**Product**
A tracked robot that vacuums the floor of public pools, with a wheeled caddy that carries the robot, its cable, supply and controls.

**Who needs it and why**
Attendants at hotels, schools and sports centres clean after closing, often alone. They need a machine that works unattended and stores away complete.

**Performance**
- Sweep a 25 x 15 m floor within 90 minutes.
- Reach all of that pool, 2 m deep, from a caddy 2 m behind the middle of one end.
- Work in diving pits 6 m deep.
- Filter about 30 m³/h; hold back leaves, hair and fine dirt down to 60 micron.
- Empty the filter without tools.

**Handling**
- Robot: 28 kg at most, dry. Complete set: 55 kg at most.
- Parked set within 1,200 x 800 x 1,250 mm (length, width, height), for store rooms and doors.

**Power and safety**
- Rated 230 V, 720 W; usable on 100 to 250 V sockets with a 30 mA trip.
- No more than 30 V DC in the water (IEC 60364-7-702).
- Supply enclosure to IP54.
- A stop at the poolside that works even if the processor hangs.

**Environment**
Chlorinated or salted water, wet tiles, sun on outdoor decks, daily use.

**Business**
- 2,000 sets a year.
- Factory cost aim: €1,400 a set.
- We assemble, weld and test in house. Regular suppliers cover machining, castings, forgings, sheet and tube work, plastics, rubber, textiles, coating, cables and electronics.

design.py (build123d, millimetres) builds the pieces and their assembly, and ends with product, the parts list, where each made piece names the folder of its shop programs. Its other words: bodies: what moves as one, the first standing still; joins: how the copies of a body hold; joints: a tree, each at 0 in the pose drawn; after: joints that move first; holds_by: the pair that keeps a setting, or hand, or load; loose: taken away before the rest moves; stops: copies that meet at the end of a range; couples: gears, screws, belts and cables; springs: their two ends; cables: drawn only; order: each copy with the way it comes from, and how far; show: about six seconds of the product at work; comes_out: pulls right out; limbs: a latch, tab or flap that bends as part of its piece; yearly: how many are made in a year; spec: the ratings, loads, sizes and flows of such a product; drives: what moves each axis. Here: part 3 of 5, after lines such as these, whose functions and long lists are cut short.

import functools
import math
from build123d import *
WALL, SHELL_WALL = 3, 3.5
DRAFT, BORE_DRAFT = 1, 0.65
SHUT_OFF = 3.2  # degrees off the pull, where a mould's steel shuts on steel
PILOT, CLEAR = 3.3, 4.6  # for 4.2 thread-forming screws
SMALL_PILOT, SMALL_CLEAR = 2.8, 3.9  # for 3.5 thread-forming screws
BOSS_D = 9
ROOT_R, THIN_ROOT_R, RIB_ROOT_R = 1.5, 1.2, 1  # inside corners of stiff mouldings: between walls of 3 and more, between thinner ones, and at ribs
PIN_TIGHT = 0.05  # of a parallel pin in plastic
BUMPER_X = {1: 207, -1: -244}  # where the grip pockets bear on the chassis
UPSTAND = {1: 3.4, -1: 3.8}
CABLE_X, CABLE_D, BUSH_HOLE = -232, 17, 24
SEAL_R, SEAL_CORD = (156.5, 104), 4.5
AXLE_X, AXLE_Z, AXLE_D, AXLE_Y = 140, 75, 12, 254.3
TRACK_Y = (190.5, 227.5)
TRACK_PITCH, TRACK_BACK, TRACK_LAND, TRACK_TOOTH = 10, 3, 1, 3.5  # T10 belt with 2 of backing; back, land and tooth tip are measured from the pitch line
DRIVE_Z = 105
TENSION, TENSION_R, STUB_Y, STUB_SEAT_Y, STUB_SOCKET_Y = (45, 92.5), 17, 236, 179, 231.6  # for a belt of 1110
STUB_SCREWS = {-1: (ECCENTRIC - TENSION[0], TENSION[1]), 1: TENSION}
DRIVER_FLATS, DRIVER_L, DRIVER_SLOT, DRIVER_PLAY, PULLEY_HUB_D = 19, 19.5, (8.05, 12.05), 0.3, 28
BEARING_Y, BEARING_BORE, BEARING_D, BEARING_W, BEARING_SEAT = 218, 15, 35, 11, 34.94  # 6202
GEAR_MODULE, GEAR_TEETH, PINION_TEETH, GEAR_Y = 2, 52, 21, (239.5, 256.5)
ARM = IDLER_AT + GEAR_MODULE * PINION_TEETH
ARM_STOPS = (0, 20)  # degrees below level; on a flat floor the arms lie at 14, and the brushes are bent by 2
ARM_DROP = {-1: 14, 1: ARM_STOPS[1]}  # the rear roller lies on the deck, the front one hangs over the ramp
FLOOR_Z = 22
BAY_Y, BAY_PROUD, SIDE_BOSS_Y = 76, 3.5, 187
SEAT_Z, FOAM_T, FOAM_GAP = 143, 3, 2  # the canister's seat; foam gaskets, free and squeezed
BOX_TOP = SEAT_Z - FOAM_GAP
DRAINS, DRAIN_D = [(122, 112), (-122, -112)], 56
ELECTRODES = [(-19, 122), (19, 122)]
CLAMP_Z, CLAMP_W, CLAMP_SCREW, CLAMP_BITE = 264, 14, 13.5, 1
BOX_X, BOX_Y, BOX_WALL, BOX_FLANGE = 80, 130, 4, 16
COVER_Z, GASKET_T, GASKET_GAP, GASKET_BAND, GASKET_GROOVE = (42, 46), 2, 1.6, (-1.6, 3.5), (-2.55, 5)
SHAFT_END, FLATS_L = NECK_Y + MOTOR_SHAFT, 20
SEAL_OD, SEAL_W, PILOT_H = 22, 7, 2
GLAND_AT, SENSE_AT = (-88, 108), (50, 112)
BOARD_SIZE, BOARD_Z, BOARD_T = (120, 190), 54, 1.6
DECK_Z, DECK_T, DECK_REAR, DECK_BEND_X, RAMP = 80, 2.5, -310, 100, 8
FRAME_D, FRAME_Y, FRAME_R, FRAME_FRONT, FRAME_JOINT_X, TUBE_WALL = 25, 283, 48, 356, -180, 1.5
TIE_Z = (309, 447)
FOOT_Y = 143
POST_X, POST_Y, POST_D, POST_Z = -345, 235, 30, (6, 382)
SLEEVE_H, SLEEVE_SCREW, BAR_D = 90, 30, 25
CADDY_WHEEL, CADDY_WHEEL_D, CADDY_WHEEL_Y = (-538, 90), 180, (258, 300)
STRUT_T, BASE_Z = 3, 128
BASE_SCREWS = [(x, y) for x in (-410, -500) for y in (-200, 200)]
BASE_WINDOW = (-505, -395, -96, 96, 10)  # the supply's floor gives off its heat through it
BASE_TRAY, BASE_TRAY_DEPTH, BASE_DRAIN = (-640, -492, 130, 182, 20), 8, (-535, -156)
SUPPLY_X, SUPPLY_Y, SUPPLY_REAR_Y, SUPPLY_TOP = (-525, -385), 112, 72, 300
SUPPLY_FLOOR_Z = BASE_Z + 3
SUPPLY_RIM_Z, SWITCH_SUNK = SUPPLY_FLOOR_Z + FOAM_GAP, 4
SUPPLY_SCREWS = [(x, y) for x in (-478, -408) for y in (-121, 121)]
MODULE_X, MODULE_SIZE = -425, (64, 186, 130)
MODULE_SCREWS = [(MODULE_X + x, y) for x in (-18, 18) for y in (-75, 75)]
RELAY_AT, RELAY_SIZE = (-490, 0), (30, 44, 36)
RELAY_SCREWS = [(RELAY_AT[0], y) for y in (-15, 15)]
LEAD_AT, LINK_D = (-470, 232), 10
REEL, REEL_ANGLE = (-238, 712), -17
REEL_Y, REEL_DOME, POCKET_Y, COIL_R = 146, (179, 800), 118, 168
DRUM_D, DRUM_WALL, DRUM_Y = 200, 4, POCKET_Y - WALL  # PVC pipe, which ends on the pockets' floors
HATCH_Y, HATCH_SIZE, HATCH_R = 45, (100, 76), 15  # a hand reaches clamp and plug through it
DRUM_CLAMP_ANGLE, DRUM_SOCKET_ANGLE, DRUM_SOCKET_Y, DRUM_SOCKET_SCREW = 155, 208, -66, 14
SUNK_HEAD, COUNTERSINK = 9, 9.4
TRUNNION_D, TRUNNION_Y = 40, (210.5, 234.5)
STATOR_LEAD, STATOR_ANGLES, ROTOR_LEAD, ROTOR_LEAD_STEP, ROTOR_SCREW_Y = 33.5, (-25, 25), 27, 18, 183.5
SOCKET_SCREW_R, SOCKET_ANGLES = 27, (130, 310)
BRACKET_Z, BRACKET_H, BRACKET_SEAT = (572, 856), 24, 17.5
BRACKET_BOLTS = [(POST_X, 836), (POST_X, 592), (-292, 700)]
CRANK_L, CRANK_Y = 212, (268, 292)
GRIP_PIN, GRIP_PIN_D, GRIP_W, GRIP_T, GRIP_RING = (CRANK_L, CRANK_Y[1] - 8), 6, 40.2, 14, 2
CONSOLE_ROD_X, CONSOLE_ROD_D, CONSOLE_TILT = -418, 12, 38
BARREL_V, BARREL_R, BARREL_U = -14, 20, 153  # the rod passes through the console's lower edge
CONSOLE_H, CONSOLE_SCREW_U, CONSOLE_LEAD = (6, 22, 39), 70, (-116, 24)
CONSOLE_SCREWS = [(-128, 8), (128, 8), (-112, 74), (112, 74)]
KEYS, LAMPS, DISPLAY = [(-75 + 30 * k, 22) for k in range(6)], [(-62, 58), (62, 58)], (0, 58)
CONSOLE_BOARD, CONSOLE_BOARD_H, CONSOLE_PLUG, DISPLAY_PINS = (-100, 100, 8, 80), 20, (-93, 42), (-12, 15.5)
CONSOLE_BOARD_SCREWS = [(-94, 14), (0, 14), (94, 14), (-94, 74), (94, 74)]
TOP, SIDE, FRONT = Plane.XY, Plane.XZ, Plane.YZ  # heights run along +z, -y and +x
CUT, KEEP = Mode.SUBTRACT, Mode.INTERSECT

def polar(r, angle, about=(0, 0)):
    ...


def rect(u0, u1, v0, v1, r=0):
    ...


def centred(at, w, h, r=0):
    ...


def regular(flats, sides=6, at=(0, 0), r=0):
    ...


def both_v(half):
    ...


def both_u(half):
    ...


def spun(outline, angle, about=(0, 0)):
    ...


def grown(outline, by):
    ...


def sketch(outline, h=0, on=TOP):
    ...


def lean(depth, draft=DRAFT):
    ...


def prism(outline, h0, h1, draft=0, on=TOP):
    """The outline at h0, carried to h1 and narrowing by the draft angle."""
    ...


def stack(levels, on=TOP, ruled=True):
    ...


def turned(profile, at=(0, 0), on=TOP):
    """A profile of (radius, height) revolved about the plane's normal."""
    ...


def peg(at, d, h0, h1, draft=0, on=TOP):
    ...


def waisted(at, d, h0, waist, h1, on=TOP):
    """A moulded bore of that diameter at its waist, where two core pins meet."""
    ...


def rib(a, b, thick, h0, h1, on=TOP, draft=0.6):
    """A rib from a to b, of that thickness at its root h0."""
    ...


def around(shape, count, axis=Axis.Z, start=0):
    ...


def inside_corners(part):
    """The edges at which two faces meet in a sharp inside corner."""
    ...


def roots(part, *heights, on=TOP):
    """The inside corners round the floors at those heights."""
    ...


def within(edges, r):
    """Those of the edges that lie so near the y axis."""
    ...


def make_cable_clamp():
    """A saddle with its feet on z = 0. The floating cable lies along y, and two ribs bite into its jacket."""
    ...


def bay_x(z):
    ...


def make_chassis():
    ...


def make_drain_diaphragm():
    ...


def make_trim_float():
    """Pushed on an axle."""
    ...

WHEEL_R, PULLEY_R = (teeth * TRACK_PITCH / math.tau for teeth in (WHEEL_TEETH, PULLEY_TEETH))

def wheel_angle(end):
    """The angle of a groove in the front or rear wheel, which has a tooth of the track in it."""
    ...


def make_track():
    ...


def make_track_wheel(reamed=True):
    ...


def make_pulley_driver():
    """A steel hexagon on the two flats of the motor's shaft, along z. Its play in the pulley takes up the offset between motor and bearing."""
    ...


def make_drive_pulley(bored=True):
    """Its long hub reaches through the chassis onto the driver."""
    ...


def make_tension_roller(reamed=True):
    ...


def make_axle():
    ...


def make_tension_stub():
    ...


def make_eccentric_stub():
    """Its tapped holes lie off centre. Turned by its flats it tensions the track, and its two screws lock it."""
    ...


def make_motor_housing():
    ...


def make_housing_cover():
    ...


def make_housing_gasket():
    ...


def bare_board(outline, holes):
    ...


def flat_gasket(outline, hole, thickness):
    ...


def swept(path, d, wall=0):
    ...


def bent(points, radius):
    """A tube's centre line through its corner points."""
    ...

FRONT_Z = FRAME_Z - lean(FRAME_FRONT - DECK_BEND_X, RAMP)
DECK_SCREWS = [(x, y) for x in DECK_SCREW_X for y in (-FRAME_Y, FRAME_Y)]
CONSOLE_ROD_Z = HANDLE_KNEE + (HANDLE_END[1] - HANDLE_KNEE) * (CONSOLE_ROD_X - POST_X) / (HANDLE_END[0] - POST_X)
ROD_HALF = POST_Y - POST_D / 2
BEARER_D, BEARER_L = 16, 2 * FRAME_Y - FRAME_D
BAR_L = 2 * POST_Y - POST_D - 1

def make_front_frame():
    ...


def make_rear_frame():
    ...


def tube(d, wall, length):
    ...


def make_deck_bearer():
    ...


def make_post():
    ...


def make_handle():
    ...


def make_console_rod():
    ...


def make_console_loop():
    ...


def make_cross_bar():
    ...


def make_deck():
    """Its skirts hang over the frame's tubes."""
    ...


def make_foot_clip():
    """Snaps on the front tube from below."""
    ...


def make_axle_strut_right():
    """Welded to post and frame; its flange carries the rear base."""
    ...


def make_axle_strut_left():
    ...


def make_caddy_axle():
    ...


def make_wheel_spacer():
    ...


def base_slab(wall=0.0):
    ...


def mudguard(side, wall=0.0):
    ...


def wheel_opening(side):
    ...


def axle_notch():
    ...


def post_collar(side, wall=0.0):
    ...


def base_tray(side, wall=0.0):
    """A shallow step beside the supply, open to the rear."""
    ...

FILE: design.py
def make_rear_base():
    sides = (-1, 1)
    with BuildPart() as base:
        add(base_slab())
        add([mudguard(s) for s in sides] + [post_collar(s) for s in sides])
        add([base_slab(WALL).cut(*[base_tray(s, WALL) for s in sides])] + [part for s in sides for part in (mudguard(s, WALL), post_collar(s, WALL), base_tray(s))], mode=CUT)
        add([wheel_opening(s) for s in sides] + [prism(rect(-700, -614, -400, 400), 50, 250), axle_notch()], mode=CUT)
        with BuildSketch(TOP.offset(100)):
            with Locations(*[(POST_X, s * POST_Y) for s in sides]):
                Circle(POST_D / 2 + 0.4)
            with Locations(*BASE_SCREWS):
                Circle(2.7)
            with Locations(*SUPPLY_SCREWS):
                Circle(CLEAR / 2)
            with Locations(BASE_DRAIN):
                Circle(11)
            add(sketch(rect(*BASE_WINDOW)))
        extrude(amount=90, mode=CUT)
    return base.part


SUPPLY_OUTLINE = both_v([(SUPPLY_X[0], SUPPLY_REAR_Y, 12), (SUPPLY_X[0] + 34, SUPPLY_Y, 14), (SUPPLY_X[1], SUPPLY_Y, 16)])
SUPPLY_GASKET = [grown(SUPPLY_OUTLINE, by) for by in (0.5, -3.5)]
SUPPLY_DRAFT = 1.5


def supply_top(wall=0.0):
    x0, x1 = SUPPLY_X
    return prism(grown([(x0 - 20, 100), (x1 + 20, 100), (x1 + 20, SUPPLY_TOP), (x0 + 45, SUPPLY_TOP, 20), (x0 - 20, SUPPLY_TOP - 65)], -wall), -130, 130, on=SIDE)


def supply_body(wall=0.0):
    recess = prism(grown(rect(SUPPLY_X[0] - 10, SUPPLY_X[0] + 36, -27, 27, 4), wall), SUPPLY_TOP - 55, SUPPLY_TOP + 1, -5).cut(supply_top(SWITCH_SUNK + wall))
    return (prism(grown(SUPPLY_OUTLINE, -wall), SUPPLY_RIM_Z, SUPPLY_TOP, SUPPLY_DRAFT) & supply_top(wall)).cut(recess)


SWITCH = Plane((SUPPLY_X[0] + 22, 0, SUPPLY_TOP - 23), x_dir=(0, -1, 0), z_dir=(-1, 0, 1)).offset(-SWITCH_SUNK)  # sunk in the sloping face
SWITCH_BODY, SWITCH_CUT, SWITCH_TABS, BOOT_LEAD = (28.4, 21.9), (28.7, 22), [(x, y) for x in (-5, 5) for y in (-5.5, 5.5)], -37
MAINS_AT, DATA_AT, LINK_AT = (-1, LEAD_AT[1] - 50), (1, LEAD_AT[1]), (-1, LEAD_AT[1])  # side, height


def lead_holes(side, reach=SUPPLY_Y + 2):
    return [peg((LEAD_AT[0], z), d, -side * (SUPPLY_Y - 7), -side * reach, on=SIDE) for (at, z), d in ((MAINS_AT, 12.4), (DATA_AT, 12.4), (LINK_AT, 16.4)) if at == side]


def supply_grooves(reach=SUPPLY_X[0] - 2):
    """They do not pass through the wall."""
    return [prism(centred((45, z), 24, 3), SUPPLY_X[0] + lean(z - SUPPLY_RIM_Z, SUPPLY_DRAFT) + 1, reach, on=FRONT) for z in range(170, 243, 8)]


def make_supply_case():
    """Shut on its floor by a gasket, to IP54."""
    off_switch = lambda at: abs(at.Y) > 40 or at.X > SUPPLY_X[0] + 60
    with BuildPart() as case:
        add(supply_body())
        for x, y in SUPPLY_SCREWS:
            add([peg((x, y), BOSS_D, SUPPLY_RIM_Z, SUPPLY_RIM_Z + 13, 1), peg((x, y), BOSS_D, SUPPLY_RIM_Z, SUPPLY_FLOOR_Z, 1), rib((x, y), (x, y * 0.9), 2.4, SUPPLY_RIM_Z, SUPPLY_RIM_Z + 12)])
        add([supply_body(WALL)] + [peg(at, PILOT, SUPPLY_FLOOR_Z, SUPPLY_FLOOR_Z + 12.5, BORE_DRAFT) for at in SUPPLY_SCREWS], mode=CUT)
        fillet(inside_corners(case.part).filter_by(lambda edge: (edge @ 0.5).Z > SUPPLY_TOP - 60 and off_switch(edge @ 0.5)), ROOT_R)
        add(prism(centred((0, 0), *SWITCH_CUT), -WALL - 1, 1, on=SWITCH), mode=CUT)
        add(lead_holes(-1) + lead_holes(1) + supply_grooves(), mode=CUT)
    return case.part


def make_supply_gasket():
    return flat_gasket(*SUPPLY_GASKET, FOAM_T)


def supply_floor_flat():
    ear = SUPPLY_SCREWS[-1][1] + 7
    with BuildSketch() as flat:
        add(sketch(both_v([(SUPPLY_X[0] - 1, SUPPLY_REAR_Y + 1, 12), (SUPPLY_X[0] + 43, ear, 8), (SUPPLY_X[1] + 1, ear, 16)])))
        with Locations(*SUPPLY_SCREWS, *MODULE_SCREWS, *RELAY_SCREWS):
            Circle(CLEAR / 2, mode=CUT)
    return flat.face()


def make_supply_floor():
    """Shuts the case, and is the module's heat sink."""
    with BuildPart() as floor:
        extrude(supply_floor_flat(), SUPPLY_FLOOR_Z - BASE_Z)
    return floor.part


def sleeve_bore(end):
    return peg((0, 0), POST_D + 0.16, 0, end * (SLEEVE_H / 2 + 1), -0.52)


def socket_bore(reach=50):
    return peg((0, 0), BAR_D + 0.1, -5, -reach, -BORE_DRAFT, SIDE)

def make_post_sleeve():
    """Joins post and handle, and takes the cross bar in a socket on +y."""
    h, r = SLEEVE_H / 2, POST_D / 2
    with BuildPart() as sleeve:
        add(turned([(0, -h), (r + 3.8, -h + 0.3), (r + 3.8, h - 0.3), (0, h)]))
        add(turned([(0, -5), (BAR_D / 2 + 3.4, -5), (BAR_D / 2 + 3.4, -r - 34), (0, -r - 34)], on=SIDE))
        add([prism(rect(-9, 9, z - 2, z + 2, 1), -r - 0.5, -r - 42, 0.8, FRONT) for z in (-6, 8)])
        add([rib((0, -h + 2), (0, h - 2), 4, r + 2, r + 8, SIDE)])
        add([peg((0, z), 10, -r, -r - 5, 2, FRONT) for z in (-SLEEVE_SCREW, SLEEVE_SCREW)])
        add([sleeve_bore(-1), sleeve_bore(1), socket_bore()], mode=CUT)
        add([peg((0, z), CLEAR, -30, 0, on=FRONT) for z in (-SLEEVE_SCREW, SLEEVE_SCREW)], mode=CUT)
    return sleeve.part


def bracket_body(wall=0.0):
    z0, z1 = BRACKET_Z
    outline = [(POST_X - 22, REEL[1] - 92, 14), (POST_X + 20, REEL[1] - 98, 30), (REEL[0] + 38, REEL[1] - 26, 30), (REEL[0] + 38, REEL[1] + 37, 30), (POST_X - 22, REEL[1] + 37, 14)]
    with BuildPart() as body:
        add(prism(grown(outline, -wall), -wall, BRACKET_H - wall, 1.5, SIDE))
        fillet(body.faces().sort_by(Axis.Y)[0].edges(), 11 - wall)
        add(turned([(0, z0 + wall - 0.5), (23 - wall, z0 + wall), (25.5 - wall, REEL[1]), (23.5 - wall, z1 - wall), (0, z1 - wall + 0.5)], (POST_X, 0)))
    return body.part


def core_way():
    """Lets the socket's cores through the wall of the bearing."""
    return prism(centred((REEL[0] - TRUNNION_D / 2, REEL[1]), 14, 16.6), 0, 8, SHUT_OFF, SIDE)


def bracket_shell(screws=()):
    with BuildPart() as shell:
        add(bracket_body())
        inner = [peg(REEL, TRUNNION_D + 6.6, 0, 30, -0.8, SIDE)] + [peg(at, 16, BRACKET_SEAT - WALL, 30, -1, SIDE) for at in BRACKET_BOLTS] + [peg(BRACKET_BOLTS[2], 10.4, 0, 20, -1, SIDE)]
        inner += [peg(at, 13, POST_D / 2 - 2, BRACKET_SEAT, -1, SIDE) for at in BRACKET_BOLTS[:2]]  # saddles on the tube, under the bolts' heads and nuts
        inner += [rib((POST_X - 26, z), (POST_X + 26, z), 2.6, 26, 0, SIDE) for z in (622, 742)] + [peg(at, 7.6, 11, 30, -1, SIDE) for at in screws]
        add(bracket_body(WALL).cut(*inner), mode=CUT)
        split(bisect_by=SIDE, keep=Keep.TOP)
        add([peg((POST_X, 0), POST_D, BRACKET_Z[0] - 5, BRACKET_Z[1] + 5), peg(REEL, TRUNNION_D + 0.1, 0, 30, -0.5, SIDE)], mode=CUT)
        add(core_way(), mode=CUT)
        add([peg(at, 11.8, BRACKET_SEAT, 30, -1, SIDE) for at in BRACKET_BOLTS] + [peg(at, 5.4, 0, 30, on=SIDE) for at in BRACKET_BOLTS] + [peg(at, 2.3, 10, 30, on=SIDE) for at in screws], mode=CUT)
    return shell.part


def make_reel_bracket_a():
    """One shell of a bracket: the outer one on the right post, which takes the socket, and the inner one on the left."""
    return bracket_shell([polar(SOCKET_SCREW_R, a, REEL) for a in SOCKET_ANGLES])


def make_reel_bracket_b():
    with BuildPart() as shell:
        add(bracket_shell())
        mirror(about=SIDE, mode=Mode.REPLACE)
        add([peg(polar(STATOR_LEAD, 180 + a, REEL), 3.4, -30, -15, on=SIDE) for a in STATOR_ANGLES], mode=CUT)  # for the slip ring
        add(prism(centred(polar(STATOR_LEAD, 180, REEL), 7, 16.4, 3.4), -30, -15, on=SIDE), mode=CUT)
    return shell.part


FLANGE_OUTLINE = both_v([(-207, 54, 26), (0, 176, 60), (207, 54, 26)])


def reel_dome(wall=0.0):
    top, r = REEL_DOME
    with BuildPart() as dome:
        add(prism(grown(FLANGE_OUTLINE, -wall), 110 - wall, top + 1, 1, SIDE) & Solid.make_sphere(r - wall, Plane((0, r - top, 0))))
        fillet(dome.faces().filter_by(GeomType.SPHERE).sort_by(SortBy.AREA)[-1].outer_wire().edges(), 6 - wall)
    return dome.part


def reel_pockets(wall=0.0):
    oval = lambda w, h: rect(-w / 2, w / 2, 90 - h / 2, 90 + h / 2, h / 2 - 1)
    three = lambda flats, r: [(x + 92, y, r) for x, y, _ in spun(regular(flats, 3), 0)]
    shapes = [[(oval(112, 68), 180), (oval(84, 44), 160), (oval(66, 30), POCKET_Y)], [(three(68, 24), 180), (three(40, 14), 160), (three(26, 9), POCKET_Y)]]
    return [stack([(spun(grown(outline, wall * f), turn), h - wall * g) for (outline, h), f, g in zip(levels, (1.2, 1.1, 1), (0, 0.3, 1))], SIDE) for levels in shapes for turn in (0, 180)]


def make_reel_flange():
    (y0, y1), spigot = TRUNNION_Y, DRUM_D / 2 - DRUM_WALL - 0.15
    with BuildPart() as flange:
        add(reel_dome())
        inner = reel_pockets(WALL) + [turned([(spigot - 2, DRUM_Y - 12), (spigot - 0.15, DRUM_Y - 12), (spigot, DRUM_Y), (spigot + 0.6, 180), (spigot - 2.8, 180)], on=SIDE)]
        inner += [rib(polar(spigot - 1, a), polar(225, a), 2.6, 180, REEL_Y, SIDE) for a in (0, 42, 90, 138, 180, 222, 270, 318)]
        add(reel_dome(WALL).fuse(prism(centred((0, 0), 500, 500), 100, REEL_Y - 3, on=SIDE)).cut(*inner), mode=CUT)
        add(turned([(0, 177), (23.4, 177), (23, y0), (TRUNNION_D / 2 - 0.1, y0), (TRUNNION_D / 2 - 0.32, y1), (0, y1)], on=SIDE))
        fillet(within(inside_corners(flange.part), 30).sort_by(Axis.Y)[-1], ROOT_R)  # the neck's root, under the slip ring and the bracket
        add(reel_pockets() + [peg((0, 0), 40.4, 170, y0 - 4, 0.6, SIDE), peg((0, 0), 33.4, y1, y0, 0.6, SIDE), peg((0, 0), 8.5, 170, y1, on=SIDE)], mode=CUT)
        under_dome = [edge for face in flange.faces().filter_by(GeomType.SPHERE) if face.radius < REEL_DOME[1] - 1 for edge in face.edges()]
        fillet(inside_corners(flange.part).filter_by(lambda edge: edge in under_dome), RIB_ROOT_R)
        fillet(roots(flange.part, POCKET_Y, on=SIDE), ROOT_R)
        add([peg(polar(ROTOR_LEAD, 90 + k * ROTOR_LEAD_STEP), 6, 170, 182, on=SIDE) for k in (-1, 0, 1)], mode=CUT)  # for the slip ring's cores
        add([prism(centred((0, 0), *size), y1, y1 - 8, 1, SIDE) for size in ((50, 10.4), (10.4, 50))], mode=CUT)  # takes the crank's dogs
    return flange.part


DRUM_HOLES = [(DRUM_CLAMP_ANGLE, HATCH_Y + side * CLAMP_SCREW) for side in (-1, 1)] + [(DRUM_SOCKET_ANGLE, DRUM_SOCKET_Y + side * DRUM_SOCKET_SCREW) for side in (-1, 1)]


def make_reel_drum():
    """Along z, with its hatch on +x. Three layers on it hold 35 m, and end 147 from the axis, within the flanges."""
    r = DRUM_D / 2
    sunk = [(0, 0), (CLEAR / 2, 0), (CLEAR / 2, r - (COUNTERSINK - CLEAR) / 2), (COUNTERSINK / 2, r), (0, r)]
    with BuildPart() as drum:
        add(tube(DRUM_D, DRUM_WALL, 2 * DRUM_Y))
        add(prism(centred((0, DRUM_Y + HATCH_Y), *HATCH_SIZE[::-1], HATCH_R), 0, DRUM_D, on=FRONT), mode=CUT)
        add([turned(sunk, (0, DRUM_Y + y), FRONT).rotate(Axis.Z, 90 - angle) for angle, y in DRUM_HOLES], mode=CUT)
    return drum.part


def make_wound_cable():
    """The floating cable, wound loosely by hand and heaped toward the middle. Its end turns lie on the pockets' walls, inside the flanges."""
    half, r0, pockets = REEL_Y - 3.5, DRUM_D / 2, 116
    turns = int(2 * half / CABLE_D)
    pitch = 2 * half / turns
    layer = lambda y: COIL_R - 28 * ((y + 12) / half) ** 2
    inside = [(pockets, half), (pockets, DRUM_Y - 2), (r0, DRUM_Y - 2)]
    with BuildPart() as coil:
        with BuildSketch(TOP):
            with BuildLine():
                for y in (k * pitch - half for k in range(turns)):
                    ThreePointArc((layer(y), y), (layer(y + pitch / 2) + 0.36 * CABLE_D, y + pitch / 2), (layer(y + pitch), y + pitch))
                Polyline((layer(half), half), *both_v(inside), (layer(-half), -half))
            make_face()
        revolve(axis=Axis.Y)
    return coil.part


def make_crank(drilled=True):
    """Drawn for the right side, like the reel's flanges."""
    (y0, y1), seat = CRANK_Y, TRUNNION_Y[1]
    outline = both_v([(-27, 27, 26), (CRANK_L + 26, 24, 20)])
    with BuildPart() as crank:
        add(prism(outline, y0, y1, -1.5, SIDE))
        fillet(crank.faces().sort_by(Axis.Y)[-1].edges(), 5)
        add(turned([(0, seat), (TRUNNION_D / 2 - 0.32, seat), (TRUNNION_D / 2 - 0.08, y0), (0, y0)], on=SIDE))
        add(around(prism(centred((17.4, 0), 3, 10), seat, seat - 7, 1, SIDE), 4, Axis.Y))
        ribs = [rib((x, -30), (x, 30), 2.4, y0 + 1, y1 - 1, SIDE) for x in (34, 70, CRANK_L + GRIP_T / 2 + 1.3)]
        pocket = prism(grown(outline, -WALL), y0 + WALL, y1, -1.5, SIDE)
        add(pocket.fillet(ROOT_R, pocket.faces().sort_by(Axis.Y)[-1].edges()).cut(*ribs), mode=CUT)
        add([peg((0, 0), 33.6, y0 + WALL, seat + 4, 0.6, SIDE), peg((0, 0), 8.5, seat, seat + 4, on=SIDE)], mode=CUT)
        if drilled:
            add(peg((GRIP_PIN[0], -GRIP_PIN[1]), GRIP_PIN_D - PIN_TIGHT, -30, 30), mode=CUT)
    return crank.part


def make_crank_grip():
    """Folds into the crank, where a squeezed O-ring on either side keeps it as it is set. About its pin, which lies along z."""
    r = GRIP_T / 2
    outline = rect(-122, r, -r, r, r - 0.1)
    with BuildPart() as grip:
        add(stack([(grown(outline, -0.4), -GRIP_W / 2), (outline, WALL - GRIP_W / 2), (grown(outline, -0.35), GRIP_W / 2)]))
        add([prism(rect(x, x + 35.5, 2.6 - r, r - 2.6, 3.5), GRIP_W / 2, WALL - GRIP_W / 2, 0.6) for x in (-119, -80.5, -42)], mode=CUT)
        add(waisted((0, 0), GRIP_PIN_D + 0.2, -GRIP_W / 2, WALL - GRIP_W / 2, GRIP_W / 2), mode=CUT)
    return grip.part


CONSOLE_OUTLINE = both_u([(147, BARREL_V - 4, 10), (132, 106, 24)])
WINDOW, WINDOW_T = centred(DISPLAY, 144, 30, 5), 0.5
ROD_SCREWS = [(side * CONSOLE_SCREW_U, BARREL_V) for side in (-1, 1)]


def console_body(face, wall=0.0):
    """One half of the console, from the rim between the two to its outer face, with half of the barrel."""
    rim = CONSOLE_H[1]
    way = math.copysign(1, face - rim)
    barrel = [(0, BARREL_U - wall), (12 - wall * 0.6, BARREL_U - 1 - wall), (BARREL_R - wall, BARREL_U - 11 - wall * 0.3, 6 - wall)]
    with BuildPart() as body:
        add(prism(grown(CONSOLE_OUTLINE, -wall), rim, face - way * wall, 2))
        fillet(body.faces().sort_by(Axis.Z)[-(way > 0)].edges(), 8 - wall)
        add(turned(both_v(barrel), (BARREL_V, rim), FRONT) & prism(centred((0, 0), 400, 400), rim, rim + way * 30))
    return body.part


def console_shell(face):
    """A tray with two saddles for the rod, and knurled ends to its barrel."""
    rim = CONSOLE_H[1]
    way = math.copysign(1, face - rim)
    saddles = [rib((u, v - BARREL_R), (u, v + 10), 2.2, rim + way * BARREL_R, rim) for u, v in ROD_SCREWS]
    flutes = [prism(centred((side * (BARREL_U - 5.5), BARREL_V + k * 5), 7, 2), rim, rim + way * 30, -1).cut(console_body(face, 0.8)) for side in (-1, 1) for k in range(-2, 3)]
    with BuildPart() as tray:
        add(console_body(face))
        add([console_body(face, 2.5).cut(*saddles), *flutes], mode=CUT)
    return tray.part


def rod_bore():
    return peg((BARREL_V, CONSOLE_H[1]), CONSOLE_ROD_D, -BARREL_U, BARREL_U, on=FRONT)


def make_console_bottom():
    """The rod is clamped between the two halves by screws that pass through it."""
    low, rim, _ = CONSOLE_H
    with BuildPart() as bottom:
        add(console_shell(low))
        add([peg(at, 7, low + 1, CONSOLE_BOARD_H, 1) for at in CONSOLE_BOARD_SCREWS] + [peg(at, 13, low + 1, rim, 1) for at in CONSOLE_SCREWS])
        add([peg(at, 14, rim - BARREL_R + 1.6, rim, 1) for at in ROD_SCREWS])
        add([peg(at, 2.3, CONSOLE_BOARD_H, low + 2.5) for at in CONSOLE_BOARD_SCREWS] + [peg(at, 9, rim - BARREL_R, rim - CONSOLE_ROD_D / 2 - WALL, 1) for at in ROD_SCREWS], mode=CUT)
        add([peg(at, 8.2, low - 1, rim - 2.5, 1) for at in CONSOLE_SCREWS] + [peg(at, SMALL_CLEAR, low, rim) for at in CONSOLE_SCREWS] + [peg(CONSOLE_LEAD, 12.4, low, rim)], mode=CUT)
        add([rod_bore()] + [peg(at, CLEAR, low, rim) for at in ROD_SCREWS], mode=CUT)
    return bottom.part


def make_console_top():
    _, rim, high = CONSOLE_H
    with BuildPart() as top:
        add(console_shell(high))
        add([peg(at, 7.6, high - 1, rim, 1) for at in CONSOLE_SCREWS] + [peg(at, BOSS_D, rim + BARREL_R - 1.6, rim, 1) for at in ROD_SCREWS])
        add([peg(at, SMALL_PILOT + 0.1, rim, high - 2.5, 0.55) for at in CONSOLE_SCREWS] + [peg(at, PILOT + 0.2, rim, rim + BARREL_R - 2.5, 0.55) for at in ROD_SCREWS] + [rod_bore()], mode=CUT)
        with BuildSketch(TOP.offset(high)):
            with Locations(*KEYS):
                Circle(8.3)
            with Locations(*LAMPS):
                Circle(2.6)
            with Locations(DISPLAY):
                RectangleRounded(66, 17, 1)
        extrude(amount=-WALL, mode=CUT)
    return top.part


def make_display_window():
    """Self-adhesive film over the display and both lamps."""
    with BuildPart() as window:
        extrude(sketch(WINDOW), WINDOW_T)
    return window.part


def make_console_board():
    return bare_board(rect(*CONSOLE_BOARD), CONSOLE_BOARD_SCREWS)


def make_keypad():
    """Six soft keys on a web under the console's top."""
    under, button = CONSOLE_H[2] - 2.5, CONSOLE_BOARD_H + BOARD_T + 5.3
    with BuildPart() as pad:
        extrude(sketch(rect(KEYS[0][0] - 12, KEYS[-1][0] + 12, KEYS[0][1] - 12, KEYS[0][1] + 12, 4), under - 1.5), 1.5)
        add([turned([(0, button), (2.5, button), (3, under - 1), (8, under - 1), (7.8, under + 4.5, 1.5), (0, under + 4.5)], at) for at in KEYS])
        add([peg(((a[0] + b[0]) / 2, a[1] + side * 7), 4.4, under - 1, CONSOLE_BOARD_H + BOARD_T, 2) for a, b in zip(KEYS[::2], KEYS[1::2]) for side in (-1, 1)])  # feet on the board
    return pad.part


FLOAT_R, FLOAT_L = 35, 65


def make_float_half():
    """Half of the egg of closed-cell foam that keeps the cable off the robot; two are glued round the cable."""
    outline = Wire([Edge.make_ellipse(FLOAT_L, FLOAT_R, start_angle=0, end_angle=180), Edge.make_line((-FLOAT_L, 0), (FLOAT_L, 0))])
    with BuildPart() as half:
        revolve(Face(outline), Axis.X, 180)
        add(peg((0, 0), CABLE_D, -FLOAT_L - 1, FLOAT_L + 1, on=FRONT), mode=CUT)
    return half.part


def make_lifting_handle():
    frame = rect(-68, 68, -36, 36, 12)
    with BuildPart() as handle:
        add(prism(frame, 0, 16, 2))
        fillet(handle.faces().sort_by(Axis.Z)[-1].edges(), 4)
        add(prism(grown(frame, -2.6), 0, 13.4, 2), mode=CUT)
        add(prism(rect(-51, 51, -19, 19, 10), 0, 15, -2))
        add([prism(rect(-48.5, 48.5, -16.5, 16.5, 7.5), 0, 17, -2)] + [peg((x, 24), 5, 10, 17) for x in (-58, 58)], mode=CUT)
    return handle.part


# ---- Bought parts
def pan_head(d, length, head_d, head_h, pointed=False):
    tip = (0.1 * d, 0.8 * d) if pointed else (0.38 * d, 0.12 * d)
    with BuildPart() as screw:
        revolve(sketch([(0, -length), (tip[0], -length), (d / 2, tip[1] - length), (d / 2, 0), (head_d / 2, 0), (head_d / 2, 0.5 * head_h), (0.32 * head_d, head_h), (0, head_h)], 0, SIDE))
        with BuildSketch(TOP.offset(head_h)):
            Rectangle(0.55 * head_d, 0.2 * d)
            Rectangle(0.2 * d, 0.55 * head_d)
        extrude(amount=-0.55 * head_h, mode=CUT)
    return screw.part


def tapping_screw(d, length):
    return pan_head(d, length, 1.9 * d, 0.83 * d, pointed=True)


def machine_screw(d, length):
    return pan_head(d, length, *{3: (5.6, 2.4), 4: (8, 3.1), 5: (9.5, 3.7), 6: (12, 4.6)}[d])


def countersunk_screw(d, length, pointed=False):
    tip = (0.1 * d, 0.8 * d) if pointed else (0.4 * d, 0.1 * d)
    with BuildPart() as screw:
        revolve(sketch([(0, -length), (tip[0], -length), (d / 2, tip[1] - length), (d / 2, (d - SUNK_HEAD) / 2), (SUNK_HEAD / 2, 0), (0, 0)], 0, SIDE))
        extrude(sketch(regular(2.5)), -2, mode=CUT)
    return screw.part


def nut(d, flats, high):
    with BuildPart() as piece:
        with BuildSketch():
            RegularPolygon(flats / 2, 6, major_radius=False)
            Circle(d / 2, mode=CUT)
        extrude(amount=high)
    return piece.part


def lock_nut(d, flats, hexagon, high):
    """With a nylon insert."""
    with BuildPart() as piece:
        add(nut(d, flats, hexagon))
        add(turned([(d / 2, hexagon), (0.47 * flats, hexagon), (0.4 * flats, high), (d / 2, high)]))
    return piece.part


def ring(bore, outside, high):
    return tube(outside, (outside - bore) / 2, high)


def make_bearing_outer_ring():
    with BuildPart() as race:
        add(ring(21.8, BEARING_D, BEARING_W))
        chamfer(race.edges().filter_by(GeomType.CIRCLE).group_by(SortBy.RADIUS)[-1], 0.3)
    return race.part


def parallel_pin(d, length):
    with BuildPart() as pin:
        Cylinder(d / 2, length, align=(Align.CENTER, Align.CENTER, Align.MIN))
        chamfer(pin.edges().filter_by(GeomType.CIRCLE), 0.1 * d)
    return pin.part


def make_tie_rod():
    with BuildPart() as tie:
        Cylinder(4, 475, align=(Align.CENTER, Align.CENTER, Align.MAX))
        chamfer(tie.faces().sort_by(Axis.Z)[0].edges(), 0.6)
    return tie.part


def o_ring(bore, cord):
    with BuildPart() as seal:
        Torus((bore + cord) / 2, cord / 2)
    return seal.part


def foam_ring(r):
    """A D-section strip, which hangs by its sticky back from z = 0."""
    half = SEAL_CORD / 2
    with BuildPart() as seal:
        revolve(sketch([(r - half, 0), (r - half, -SEAL_CORD, half - 0.1), (r + half, -SEAL_CORD, half - 0.1), (r + half, 0)], 0, SIDE))
    return seal.part


def lip_seal(shaft):
    r, outer = shaft / 2, SEAL_OD / 2
    with BuildPart() as seal:
        revolve(sketch([(r, 0.3), (r + 1.5, 0), (outer, 0), (outer, SEAL_W), (outer - 1.4, SEAL_W), (outer - 1.4, 2), (r + 2.2, 2), (r + 2.2, 6.4), (r, 5), (r + 1.2, 2)], 0, SIDE))
    return seal.part


def gland(thread, flats, high, cable):
    with BuildPart() as body:
        revolve(sketch([(cable / 2, -10 if thread > 16 else -8), (thread / 2, -10 if thread > 16 else -8), (thread / 2, 0), (flats / 2 - 0.5, 0), (flats / 2 - 0.5, high, flats / 6), (cable / 2, high)], 0, SIDE))
        add([prism(regular(flats), 0, high / 4).cut(peg((0, 0), cable, 0, high)), prism(regular(flats), high * 0.32, high * 0.66).cut(peg((0, 0), cable, 0, high))])
    return body.part


def make_cable_bush():
    """Two hinged halves that guide the cable, and snap into the floor of the well."""
    bore, r = CABLE_D / 2, BUSH_HOLE / 2
    with BuildPart() as bush:
        revolve(sketch([(bore, -11), (r - 1, -11), (r + 0.4, -2.6), (r - 0.05, -2.6), (r - 0.05, 0), (r + 1.4, 0), (r + 1.4, 8, 2), (bore, 8)], 0, SIDE))
    return bush.part


def make_wheel_centre():
    w, r = CADDY_WHEEL_Y[1] - CADDY_WHEEL_Y[0], CADDY_WHEEL_D / 2 - 28
    with BuildPart() as centre:
        revolve(sketch([(6.15, 0), (14, 0), (14, w / 2 - 2), (r - 4, w / 2 - 2), (r - 4, 3), (r, 3), (r, w - 3), (r - 4, w - 3), (r - 4, w / 2 + 2), (14, w / 2 + 2), (14, w), (6.15, w)], 0, SIDE))
        add(around(prism([(12, w / 2), (r - 2, w / 2), (r - 2, w - 8), (12, w - 3)], -2, 2, on=SIDE), 8))
    return centre.part


def make_wheel_tyre():
    w, r = CADDY_WHEEL_Y[1] - CADDY_WHEEL_Y[0], CADDY_WHEEL_D / 2
    with BuildPart() as tyre:
        revolve(sketch([(r - 28, 1, 2), (r, 1, 13), (r, w - 1, 13), (r - 28, w - 1, 2)], 0, SIDE))
    return tyre.part


def push_cap(axle, d, high):
    """A dome with a toothed spring washer in its rim."""
    r, t = d / 2, 0.4
    with BuildPart() as cap:
        revolve(sketch([(axle / 2, 0), (r, 0), (r, 0.4 * high), (0.65 * r, high, 0.3 * r), (0, high), (0, high - t), (0.6 * r, high - t), (r - t, 0.4 * high - t), (r - t, 0.2 * high), (axle / 2, 0.2 * high)], 0, SIDE))
    return cap.part


def make_tube_plug():
    with BuildPart() as plug:
        revolve(sketch([(0, -4), (POST_D / 2, -4, 2), (POST_D / 2, 0), (POST_D / 2 - TUBE_WALL, 0), (POST_D / 2 - TUBE_WALL, 12), (10, 12), (10, 0), (0, 0)], 0, SIDE))
    return plug.part


def make_supply_module():
    with BuildPart() as module:
        extrude(sketch(centred((0, 0), *MODULE_SIZE[:2], 5)), MODULE_SIZE[2])
        with Locations(*[Location((x - MODULE_X, y, 0), (180, 0, 0)) for x, y in MODULE_SCREWS]):
            Hole(2, 10)
    return module.part


def make_rocker_switch():
    with BuildPart() as switch:
        add([prism(centred((0, 0), *SWITCH_BODY), -17, 0), prism(centred((0, 0), 31, 25), 0, 2.2)] + [prism(centred(at, 0.8, 6.3), -26, -17) for at in SWITCH_TABS])
        add(prism([(-13, 2.2), (13, 2.2), (13, 6), (-13, 3)], -9.5, 9.5, on=SIDE))
    return switch.part


def make_switch_boot():
    """Pushed over the switch's back; both mains leads enter it with their sheaths."""
    inside = grown(centred((0, 0), *SWITCH_BODY), -0.2)
    with BuildPart() as boot:
        add(prism(grown(inside, 1.8), -WALL - 0.5, BOOT_LEAD - 6))
        add([prism(inside, -WALL, BOOT_LEAD - 4.5), peg((0, BOOT_LEAD), 6.5, -20, 20, on=FRONT)], mode=CUT)
    return boot.part


def make_power_relay():
    with BuildPart() as relay:
        extrude(sketch(centred((0, 0), *RELAY_SIZE[:2], 2)), RELAY_SIZE[2])
        with Locations(*[Location((0, y, 0), (180, 0, 0)) for _, y in RELAY_SCREWS]):
            Hole(2, 10)
    return relay.part


INLINE_D, INLINE_L, INLINE_H = 30, 44, 21  # the cable's plug and its socket in the drum; the height of their axis over the socket's foot
INLINE_THREAD = (INLINE_L / 2, INLINE_L / 2 + 8)


def make_reel_socket():
    """Along x, on a foot with two tapped holes."""
    with BuildPart() as socket:
        add([peg((0, INLINE_H), INLINE_D, -INLINE_L / 2, INLINE_L / 2, on=FRONT), peg((0, INLINE_H), 24, *INLINE_THREAD, on=FRONT), prism(centred((0, 0), INLINE_L - 4, 9), 0, 12)])
        add([peg((side * DRUM_SOCKET_SCREW, 0), 4, 0, 10) for side in (-1, 1)], mode=CUT)
    return socket.part


def make_reel_plug():
    start = INLINE_L / 2
    with BuildPart() as plug:
        add(turned([(0, start), (INLINE_D / 2 + 1, start, 1), (INLINE_D / 2 + 1, start + 18, 1), (12, start + 18), (10, start + INLINE_L), (0, start + INLINE_L)], (0, INLINE_H), FRONT))
        add(peg((0, INLINE_H), 24, start, INLINE_THREAD[1] + 2, on=FRONT), mode=CUT)
    return plug.part


EYE_T, LEAD_END_Y = 0.8, 50


def make_electrode_lead_end():
    """Moulded round the end of the sheath, both cores and their eyes, so that no water gets into the lead. Along y, on z = 0."""
    pitch = ELECTRODES[1][0]
    with BuildPart() as end:
        add([prism(rect(-6, 6, -pitch - 6, pitch + 12, 4), 0, WALL), prism(rect(-4, 4, pitch + 7, LEAD_END_Y, 1), 0, 7)])
        add([peg((0, y), 3.2, 0, WALL) for y, _ in ELECTRODES], mode=CUT)
        with BuildSketch(TOP.offset(EYE_T)):  # pockets, which keep the nuts from turning
            with Locations(*[(0, y) for y, _ in ELECTRODES]):
                RegularPolygon(5.7 / 2, 6, major_radius=False)
        extrude(amount=WALL, mode=CUT)
    return end.part


TIE_REACH = (POST_D + LINK_D) / 2


def make_cable_tie():
    """Round a post at the origin and the link cable on +x."""
    slope = math.asin((POST_D - LINK_D) / 2 / TIE_REACH)
    loop = both_v([(-POST_D / 2, POST_D / 2 * math.tan(math.pi / 4 + slope / 2), POST_D / 2), (TIE_REACH + LINK_D / 2, LINK_D / 2 * math.tan(math.pi / 4 - slope / 2), LINK_D / 2)])
    with BuildPart() as tie:
        add([prism(grown(loop, 1.2), -1.8, 1.8), prism(centred((-POST_D / 2 - 2.6, 0), 4.6, 6, 0.8), -3, 3)])
        add(prism(loop, -4, 4), mode=CUT)
    return tie.part


SLIP_RING_W, ROTOR_SCREWS = 24, (120, 240)


def make_slip_ring_stator():
    with BuildPart() as stator:
        revolve(sketch([(30.2, 0), (37, 0, 3), (37, SLIP_RING_W), (30.2, SLIP_RING_W)], 0, SIDE))
        add(prism(centred((0, STATOR_LEAD), 16, 6.6, 3.2), SLIP_RING_W - 1, SLIP_RING_W + 4))  # where its cores leave
        add([peg(polar(STATOR_LEAD, 90 + a), 3, SLIP_RING_W, SLIP_RING_W - 8) for a in STATOR_ANGLES], mode=CUT)
    return stator.part


def make_slip_ring_rotor():
    """Its collar, at z = 0, has two set screws that bear on the reel's neck."""
    with BuildPart() as rotor:
        revolve(sketch([(23.5, -3.4), (31.5, -3.4), (31.5, 3.2), (30, 3.2), (30, SLIP_RING_W + 2.5), (23.5, SLIP_RING_W + 2.5)], 0, SIDE))
        add([peg((0, 0), 4, 20, 33, on=FRONT).rotate(Axis.Z, a) for a in ROTOR_SCREWS], mode=CUT)
    return rotor.part


def set_screw(d, length):
    with BuildPart() as screw:
        Cylinder(d / 2, length, align=(Align.CENTER, Align.CENTER, Align.MAX))
        chamfer(screw.faces().sort_by(Axis.Z)[0].edges(), 0.12 * d)
        add(prism(regular(d / 2), 0, -0.6 * d), mode=CUT)
    return screw.part


def make_power_socket():
    ears = [polar(SOCKET_SCREW_R, a - 90) for a in SOCKET_ANGLES]
    with BuildPart() as socket:
        revolve(sketch([(4, -10), (TRUNNION_D / 2 - 0.2, -10), (TRUNNION_D / 2 - 0.2, 0), (23, 0), (23, 2), (12, 2), (12, 8), (4, 8)], 0, SIDE))
        with BuildSketch():
            SlotCenterPoint((0, 0), ears[0], 9)
            Circle(4, mode=CUT)
            with Locations(*ears):
                Circle(1.6, mode=CUT)
        extrude(amount=2)
    return socket.part


PLUG_PATH, MAINS_PLUG_L = [(0, 0, 8), (0, 0, 62), (42, 0, 90)], 81


def make_power_plug():
    """An elbow, whose lead leaves along +x."""
    with BuildPart() as plug:
        add(swept(bent(PLUG_PATH, 30), 24))
    return plug.part


def make_display():
    header = 8.5
    with BuildPart() as display:
        add([prism(centred((0, 0), 80, 36), header, header + BOARD_T), prism(centred((0, 0), 71, 25), header + BOARD_T, CONSOLE_H[2] - 2.5 - CONSOLE_BOARD_H - BOARD_T), prism(centred(DISPLAY_PINS, 41, 2.5), 0, header)])
    return display.part


def make_mains_plug():
    with BuildPart() as plug:
        revolve(sketch([(0, 19), (18.4, 19), (18.4, 36.5), (19.25, 36.5), (19.25, 40), (9, 57, 8), (5, MAINS_PLUG_L), (0, MAINS_PLUG_L)], 0, SIDE))
        add([peg((x, 0), 4.8, 0, 20) for x in (-9.5, 9.5)])
    return plug.part


# ---- Places
SIDES = ENDS = (-1, 1)  # right before left; rear before front
UP, DOWN = (0, 0, 1), (0, 0, -1)
ROBOT_Z = DECK_Z + WHEEL_R + TRACK_BACK - AXLE_Z
ROBOT = Pos(0, 0, ROBOT_Z)
ROD = Plane((CONSOLE_ROD_X, 0, CONSOLE_ROD_Z), x_dir=(0, -1, 0), z_dir=(-math.sin(math.radians(CONSOLE_TILT)), 0, math.cos(math.radians(CONSOLE_TILT)))).location
CONSOLE = ROD * Pos(0, -BARREL_V, -CONSOLE_H[1])
FLOAT_AT, LIFTER_AT = (-378, 10, 342), (-315, 0, 318)
PLUG_AT = (-398, -192, 846)
BAY_WAY = Vector(1, 0, bay_x(0) - bay_x(1)).normalized()
TIE_ANGLE = 235
CLEAR_OF_REEL = 130  # parked, the lid lies under the wound cable: the robot comes forward so far before it is opened


def axial(side, at=(0, 0), angle=0):
    """Takes a piece that is drawn for the right side to its axis on either side."""
    return Pos(at[0], 0, at[1]) * Rot(0, -angle, 0) * Rot(90 + 90 * side, 0, 0)


def facing(at, way, x_dir=None):
    return Plane(at, x_dir=x_dir, z_dir=way).location


def outward(side, at, y, way=1):
    return facing((at[0], side * y, at[1]), (0, side * way, 0), UP)


ROTOR = outward(-1, REEL, ROTOR_SCREW_Y)


def arm_angle(end):
    return 90 - end * (90 + ARM_DROP[end])


def on_arm(end, reach):
    return polar(reach, arm_angle(end), (end * AXLE_X, AXLE_Z))


def gear_angles(end):
    """Wheel gear, idler and pinion, in mesh."""
    line, wheel = arm_angle(end), wheel_angle(end)
    idler = line + 180 + 180 / PINION_TEETH - (wheel - line) * GEAR_TEETH / PINION_TEETH
    return wheel, idler, line + 180 + 180 / PINION_TEETH - (idler - line)


def on_roller(end, side=-1):
    return ROBOT * axial(side, on_arm(end, ARM), gear_angles(end)[2])


def on_box(end, at, depth=0):
    """On the housing's drafted front or rear wall."""
    return ROBOT * facing((end * (BOX_X + lean(BOX_TOP - at[1])), *at), (end, 0, lean(1))) * Pos(0, 0, -depth)


def on_supply(side, z, depth=0):
    return facing((LEAD_AT[0], side * (SUPPLY_Y - lean(z - SUPPLY_RIM_Z, SUPPLY_DRAFT)), z), (0, side, lean(1, SUPPLY_DRAFT))) * Pos(0, 0, -depth)


def in_reel(r, angle, y):
    x, z = polar(r, angle, REEL)
    return (x, y, z)


def on_drum(angle, y, r, way=1):
    """Looking outward (1) or inward (-1), with x along the reel's axis."""
    return facing(in_reel(r, angle, y), Vector(in_reel(way, angle, 0)) - in_reel(0, 0, 0), (0, 1, 0))


def in_drum(angle, y, foot):
    """Stands on the drum's inner wall, on a flat foot of that width."""
    return on_drum(angle, y, math.sqrt((DRUM_D / 2 - DRUM_WALL) ** 2 - (foot / 2) ** 2), -1)


def arm_range(end):
    return [ARM_DROP[end] - stop for stop in ARM_STOPS[::-1]]


def copies(name, *numbers):
    return [f"{name}-{n}" for n in numbers]


def run(name, first, last):
    return copies(name, *range(first, last + 1))


def put(names, way=None, travel=40, **more):
    return {"put": [names] if isinstance(names, str) else names, **({"from": list(way), "travel": travel} if way else {}), **more}


def from_sides(name, first, count, travel=40):
    """So many copies from the right, then as many from the left."""
    return [put(run(name, first + k * count, first + (k + 1) * count - 1), (0, side, 0), travel) for k, side in enumerate(SIDES)]


def spot(x, y, z):
    """A point of the robot, in the product's frame."""
    return [x, y, z + ROBOT_Z]


def hinge(name, on, at, axis=(0, 1, 0), **more):
    return {"name": name, "type": "hinge", "on": on, "moves": name, "at": list(at), "axis": list(axis), **more}


def lead(d, finish, *runs):
    """A cable through points; each run is a body and its points."""
    points = [(body, Vector(*p)) for body, spots in runs for p in spots]
    ways = [((points[min(k + 1, len(points) - 1)][1] - p).normalized() if k + 1 < len(points) else Vector()) + ((p - points[k - 1][1]).normalized() if k else Vector()) for k, (_, p) in enumerate(points)]
    return {"d": d, "finish": finish, "through": [[body, list(p), list(way.normalized())] for (body, p), way in zip(points, ways)]}


def in_robot(*points):
    return ("robot", [spot(*p) for p in points])


def in_caddy(*points):
    return ("caddy", points)


def made(name, material, finish, **more):
    return {name: {"folder": name.lower().replace(" ", "_"), "material": material, "finish": finish, **more}}


def bought(name, what, finish="stainless steel", material=None, grams=None, **more):
    return {name: {"bought": what, "finish": finish, **({"material": material, "grams": grams} if material else {}), **more}}


def tapped(d, start, end):
    return {"male": False, "d": d, "pitch": {3: 0.5, 4: 0.7, 5: 0.8, 6: 1, 12: 1.5, 16: 1.5, 24: 1.5, 25: 1.5}[d], "from": list(start), "to": list(end)}


if __name__ == "__main__":
    screw_19, screw_16, screw_13, small_screw, board_screw = (tapping_screw(*size) for size in ((4.2, 19), (4.2, 16), (4.2, 13), (3.5, 13), (2.9, 9.5)))
    m4_12, m5_12, m5_16, nut_m5 = machine_screw(4, 12), machine_screw(5, 12), machine_screw(5, 16), nut(5, 8, 4.7)
    small_gland, small_locknut = gland(12, 15, 22, 6.5), nut(12, 17, 3.5)
    corners_4 = [(side, end) for side in SIDES for end in ENDS]
    pulley_axis, drum_head = (0, DRIVE_Z), (DRUM_D + SUNK_HEAD - COUNTERSINK) / 2
    canister_ends = [ROBOT * Rot(0, 0, a) for a in (0, 180)]
    reel_ends = [axial(side, REEL, REEL_ANGLE) for side in SIDES]
    tie_seats = [outward(-1, REEL, TRUNNION_Y[0]), outward(1, REEL, TRUNNION_Y[1] + 4)]
    electrodes = [ROBOT * facing((bay_x(z), y, z), BAY_WAY) for y, z in ELECTRODES]
    lead_end = ROBOT * facing((bay_x(ELECTRODES[0][1]), 0, ELECTRODES[0][1]), -BAY_WAY, BAY_WAY.cross(Vector(0, 1, 0))) * Pos(0, 0, WALL + 0.08)
    reel_socket = in_drum(DRUM_SOCKET_ANGLE, DRUM_SOCKET_Y, 9)
    each = lambda piece, places: [place * piece for place in places]

    assembly = Compound(children=[
        make_rear_frame(),  # Rear frame-1
        make_front_frame(),  # Front frame-1
        *each(make_deck_bearer(), [outward(-1, (x, DECK_Z - DECK_T - BEARER_D / 2), FRAME_Y - FRAME_D / 2, -1) for x in (-AXLE_X, DECK_BEND_X - 10)]),  # Deck bearer
        *each(make_post(), [Pos(POST_X, side * POST_Y, POST_Z[0]) for side in SIDES]),  # Post
        *each(make_tube_plug(), [Pos(POST_X, side * POST_Y, POST_Z[0]) for side in SIDES]),  # Tube plug

        make_axle_strut_right(),  # Axle strut right-1
        make_axle_strut_left(),  # Axle strut left-1
        outward(1, CADDY_WHEEL, 0) * make_caddy_axle(),  # Caddy axle-1
        *each(make_wheel_spacer(), [outward(side, CADDY_WHEEL, ROD_HALF) for side in SIDES]),  # Wheel spacer
        *each(make_wheel_centre(), [outward(side, CADDY_WHEEL, CADDY_WHEEL_Y[0]) for side in SIDES]),  # Wheel centre
        *each(make_wheel_tyre(), [outward(side, CADDY_WHEEL, CADDY_WHEEL_Y[0]) for side in SIDES]),  # Wheel tyre
        *each(push_cap(AXLE_D, 23, 8.5), [outward(side, CADDY_WHEEL, CADDY_WHEEL_Y[1] + 0.4) for side in SIDES]),  # Axle cap
        make_deck(),  # Deck-1
        *each(screw_13, [Pos(*at, DECK_Z) for at in DECK_SCREWS]),  # Deck screw
        *each(make_foot_clip(), [Pos(FRAME_FRONT, side * FOOT_Y, FRONT_Z) for side in SIDES]),  # Foot clip
        make_rear_base(),  # Rear base-1
        *each(m5_12, [Pos(*at, BASE_Z) for at in BASE_SCREWS]),  # Base screw
        *each(nut_m5, [facing((*at, BASE_Z - WALL - STRUT_T), DOWN) for at in BASE_SCREWS]),  # Base nut
        Pos(0, 0, BASE_Z) * make_supply_floor(),  # Supply floor-1
        Pos(0, 0, SUPPLY_FLOOR_Z - (FOAM_T - FOAM_GAP) / 2) * make_supply_gasket(),  # Supply gasket-1
        Pos(MODULE_X, 0, SUPPLY_FLOOR_Z) * make_supply_module(),  # Supply module-1
        *each(m4_12, [facing((*at, BASE_Z), DOWN) for at in MODULE_SCREWS]),  # Module screw
        Pos(*RELAY_AT, SUPPLY_FLOOR_Z) * make_power_relay(),  # Power relay-1
        *each(m4_12, [facing((*at, BASE_Z), DOWN) for at in RELAY_SCREWS]),  # Relay screw
        make_supply_case(),  # Supply case-1
        *each(screw_16, [facing((*at, BASE_Z - WALL), DOWN) for at in SUPPLY_SCREWS]),  # Case screw
        SWITCH.location * make_rocker_switch(),  # Mains switch-1
        SWITCH.location * make_switch_boot(),  # Switch boot-1
        *each(small_gland, [on_supply(*MAINS_AT), on_supply(*DATA_AT), on_box(1, SENSE_AT), CONSOLE * facing((*CONSOLE_LEAD, CONSOLE_H[0]), DOWN)]),  # Small gland
        *each(small_locknut, [on_supply(*at, WALL + 3.5) for at in (MAINS_AT, DATA_AT)] + [on_box(1, SENSE_AT, BOX_WALL + lean(BOX_WALL) + 3.5), CONSOLE * Pos(*CONSOLE_LEAD, CONSOLE_H[0] + 2.5)]),  # Small locknut
        on_supply(*LINK_AT) * gland(16, 19, 23, LINK_D),  # Link gland-1
        on_supply(*LINK_AT, WALL + 5) * nut(16, 22, 5),  # Link locknut-1
        *each(make_cable_tie(), [Pos(POST_X, -POST_Y, z) * Rot(0, 0, TIE_ANGLE) for z in TIE_Z]),  # Cable tie
        Pos(*PLUG_AT) * make_mains_plug(),  # Mains plug-1
        outward(-1, (POST_X, POST_Z[1]), BAR_L / 2, -1) * make_cross_bar(),  # Cross bar-1
        *each(make_post_sleeve(), [Pos(POST_X, side * POST_Y, POST_Z[1]) * Rot(90 + 90 * side, 0, 0) for side in SIDES]),  # Post sleeve
        *each(screw_13, [facing((POST_X - POST_D / 2 - 5, side * POST_Y, POST_Z[1] + end * SLEEVE_SCREW), (-1, 0, 0)) for end in ENDS for side in SIDES]),  # Sleeve screw
        make_handle(),  # Handle-1
        ROD * make_console_rod(),  # Console rod-1
        Pos(CONSOLE_ROD_X, 0, CONSOLE_ROD_Z) * Rot(0, -10, 0) * make_console_loop(),  # Console loop-1
        CONSOLE * make_console_bottom(),  # Console bottom-1
        CONSOLE * make_console_top(),  # Console top-1
        CONSOLE * Pos(0, 0, CONSOLE_BOARD_H) * make_console_board(),  # Console board-1
        CONSOLE * Pos(*DISPLAY, CONSOLE_BOARD_H + BOARD_T) * make_display(),  # Display-1
        CONSOLE * Pos(0, 0, CONSOLE_H[2]) * make_display_window(),  # Display window-1
        CONSOLE * make_keypad(),  # Keypad-1
        *each(board_screw, [CONSOLE * Pos(*at, CONSOLE_BOARD_H + BOARD_T) for at in CONSOLE_BOARD_SCREWS]),  # Console board screw
        *each(small_screw, [CONSOLE * facing((*at, CONSOLE_H[1] - 2.5), DOWN) for at in CONSOLE_SCREWS]),  # Console screw
        *each(tapping_screw(4.2, 25), [CONSOLE * facing((*at, CONSOLE_H[1] - CONSOLE_ROD_D / 2 - WALL), DOWN) for at in ROD_SCREWS]),  # Rod screw
        *each(make_reel_bracket_a(), [Pos(0, side * POST_Y, 0) for side in SIDES]),  # Reel bracket A
        *each(make_reel_bracket_b(), [Pos(0, side * POST_Y, 0) for side in SIDES]),  # Reel bracket B
        *each(machine_screw(5, 40), [outward(side, at, POST_Y + BRACKET_SEAT) for side in SIDES for at in BRACKET_BOLTS]),  # Bracket bolt
        *each(nut_m5, [outward(side, at, POST_Y - BRACKET_SEAT, -1) for side in SIDES for at in BRACKET_BOLTS]),  # Bracket nut
        *each(make_reel_flange(), reel_ends),  # Reel flange
        outward(-1, REEL, DRUM_Y, -1) * make_reel_drum(),  # Reel drum-1
        Pos(REEL[0], 0, REEL[1]) * make_wound_cable(),  # Wound cable-1
        reel_socket * make_reel_socket(),  # Reel socket-1
        reel_socket * make_reel_plug(),  # Reel plug-1
        *each(countersunk_screw(4, 12), [on_drum(*at, drum_head) for at in DRUM_HOLES[2:]]),  # Reel socket screw
        *each(countersunk_screw(4.2, 16, pointed=True), [on_drum(*at, drum_head) for at in DRUM_HOLES[:2]]),  # Drum clamp screw
        *each(make_cable_clamp(), [in_drum(DRUM_CLAMP_ANGLE, HATCH_Y, CLAMP_W), ROBOT * facing((BUMPER_X[-1] + UPSTAND[-1], 0, CLAMP_Z), (1, 0, 0), (0, 1, 0))]),  # Cable clamp
        *each(screw_19, [ROBOT * facing((BUMPER_X[-1] - WALL, side * CLAMP_SCREW, CLAMP_Z), (-1, 0, 0)) for side in SIDES]),  # Clamp screw
        outward(1, REEL, 251.5) * make_tie_rod(),  # Tie rod-1
        *each(ring(8.4, 24, 2), tie_seats),  # Tie washer
        *each(lock_nut(8, 13, 6.8, 9.2), [seat * Pos(0, 0, 2) for seat in tie_seats]),  # Tie nut
        reel_ends[1] * make_crank(),  # Crank-1
        reel_ends[1] * Pos(GRIP_PIN[0], -GRIP_PIN[1], 0) * make_crank_grip(),  # Crank grip-1
        reel_ends[1] * Pos(GRIP_PIN[0], -GRIP_PIN[1], -25) * parallel_pin(GRIP_PIN_D, 50),  # Grip pin-1
        *each(o_ring(GRIP_PIN_D, GRIP_RING), [reel_ends[1] * Pos(GRIP_PIN[0], -GRIP_PIN[1], side * (GRIP_W + 0.85 * GRIP_RING) / 2) for side in SIDES]),  # Grip ring
        outward(-1, REEL, POST_Y - BRACKET_H - SLIP_RING_W) * make_slip_ring_stator(),  # Slip ring stator-1
        *each(machine_screw(3, 8), [outward(-1, polar(STATOR_LEAD, 180 + a, REEL), POST_Y - BRACKET_H + WALL) for a in STATOR_ANGLES]),  # Stator screw
        ROTOR * make_slip_ring_rotor(),  # Slip ring rotor-1
        *each(set_screw(4, 8), [ROTOR * facing((*polar(31.32, a), 0), (*polar(1, a), 0)) for a in ROTOR_SCREWS]),  # Rotor screw
        outward(-1, REEL, POST_Y + BRACKET_H) * make_power_socket(),  # Power socket-1
        *each(tapping_screw(2.9, 13), [outward(-1, polar(SOCKET_SCREW_R, a, REEL), POST_Y + BRACKET_H + 2) for a in SOCKET_ANGLES]),  # Socket screw
        outward(-1, REEL, POST_Y + BRACKET_H + 2) * ring(24, 32, 28),  # Plug nut-1
        outward(-1, REEL, POST_Y + BRACKET_H) * Rot(0, 0, 215) * make_power_plug(),  # Power plug-1
        *each(make_float_half(), [Pos(*FLOAT_AT) * Rot(0, a, 90) for a in (0, 180)]),  # Float half
        facing(LIFTER_AT, (-1, 0, 0), (0, -1, 0)) * make_lifting_handle(),  # Lifting handle-1
        ROBOT * make_chassis(),  # Chassis-1
        *each(make_drain_diaphragm(), [ROBOT * Pos(*at, FLOOR_Z) for at in DRAINS]),  # Drain diaphragm
        *each(machine_screw(3, 10), electrodes),  # Electrode
        lead_end * make_electrode_lead_end(),  # Electrode lead end-1
        *each(lock_nut(3, 5.5, 2.4, 4), [lead_end * Pos(0, y, EYE_T) for y, _ in ELECTRODES]),  # Electrode nut
        *each(make_trim_float(), [ROBOT * Pos(end * AXLE_X, -end * 124, AXLE_Z) for end in ENDS]),  # Trim float
        *each(make_axle(), [ROBOT * outward(-1, (end * AXLE_X, AXLE_Z), AXLE_Y, -1) for end in ENDS]),  # Axle
        *each(make_tension_stub(), [ROBOT * outward(side, TENSION, SIDE_BOSS_Y) for side in SIDES]),  # Tension stub
        *each(make_eccentric_stub(), [ROBOT * facing((-TENSION[0], side * SIDE_BOSS_Y, TENSION[1]), (0, side, 0), (1, 0, 0)) for side in SIDES]),  # Eccentric stub
        *each(m5_16, [ROBOT * outward(side, STUB_SCREWS[end], STUB_SEAT_Y, -1) for side, end in corners_4]),  # Stub screw
        *each(make_tension_roller(), [ROBOT * axial(side, (end * TENSION[0], TENSION[1])) for side, end in corners_4]),  # Tension roller
        *each(make_track_wheel(), [ROBOT * axial(side, (end * AXLE_X, AXLE_Z), wheel_angle(end)) for side, end in corners_4]),  # Track wheel
        *each(make_pulley_driver(), [ROBOT * outward(side, pulley_axis, SHAFT_END - DRIVER_L) for side in SIDES]),  # Pulley driver
        *each(make_drive_pulley(), [ROBOT * axial(side, pulley_axis, 90) for side in SIDES]),  # Drive pulley
        *each(ring(BEARING_BORE, 21.6, BEARING_W), [ROBOT * outward(side, pulley_axis, BEARING_Y) for side in SIDES]),  # Bearing inner ring
        *each(make_bearing_outer_ring(), [ROBOT * outward(side, pulley_axis, BEARING_Y) for side in SIDES]),  # Bearing outer ring
        *each(make_track(), [ROBOT * Pos(0, side * sum(TRACK_Y) / 2, 0) for side in SIDES]),  # Track
        ROBOT * make_motor_housing(),  # Motor housing-1
        ROBOT * Pos(0, 0, COVER_Z[1] - (GASKET_T - GASKET_GAP) / 2) * make_housing_gasket(),  # Housing gasket-1
        ROBOT * make_housing_cover(),  # Housing cover-1
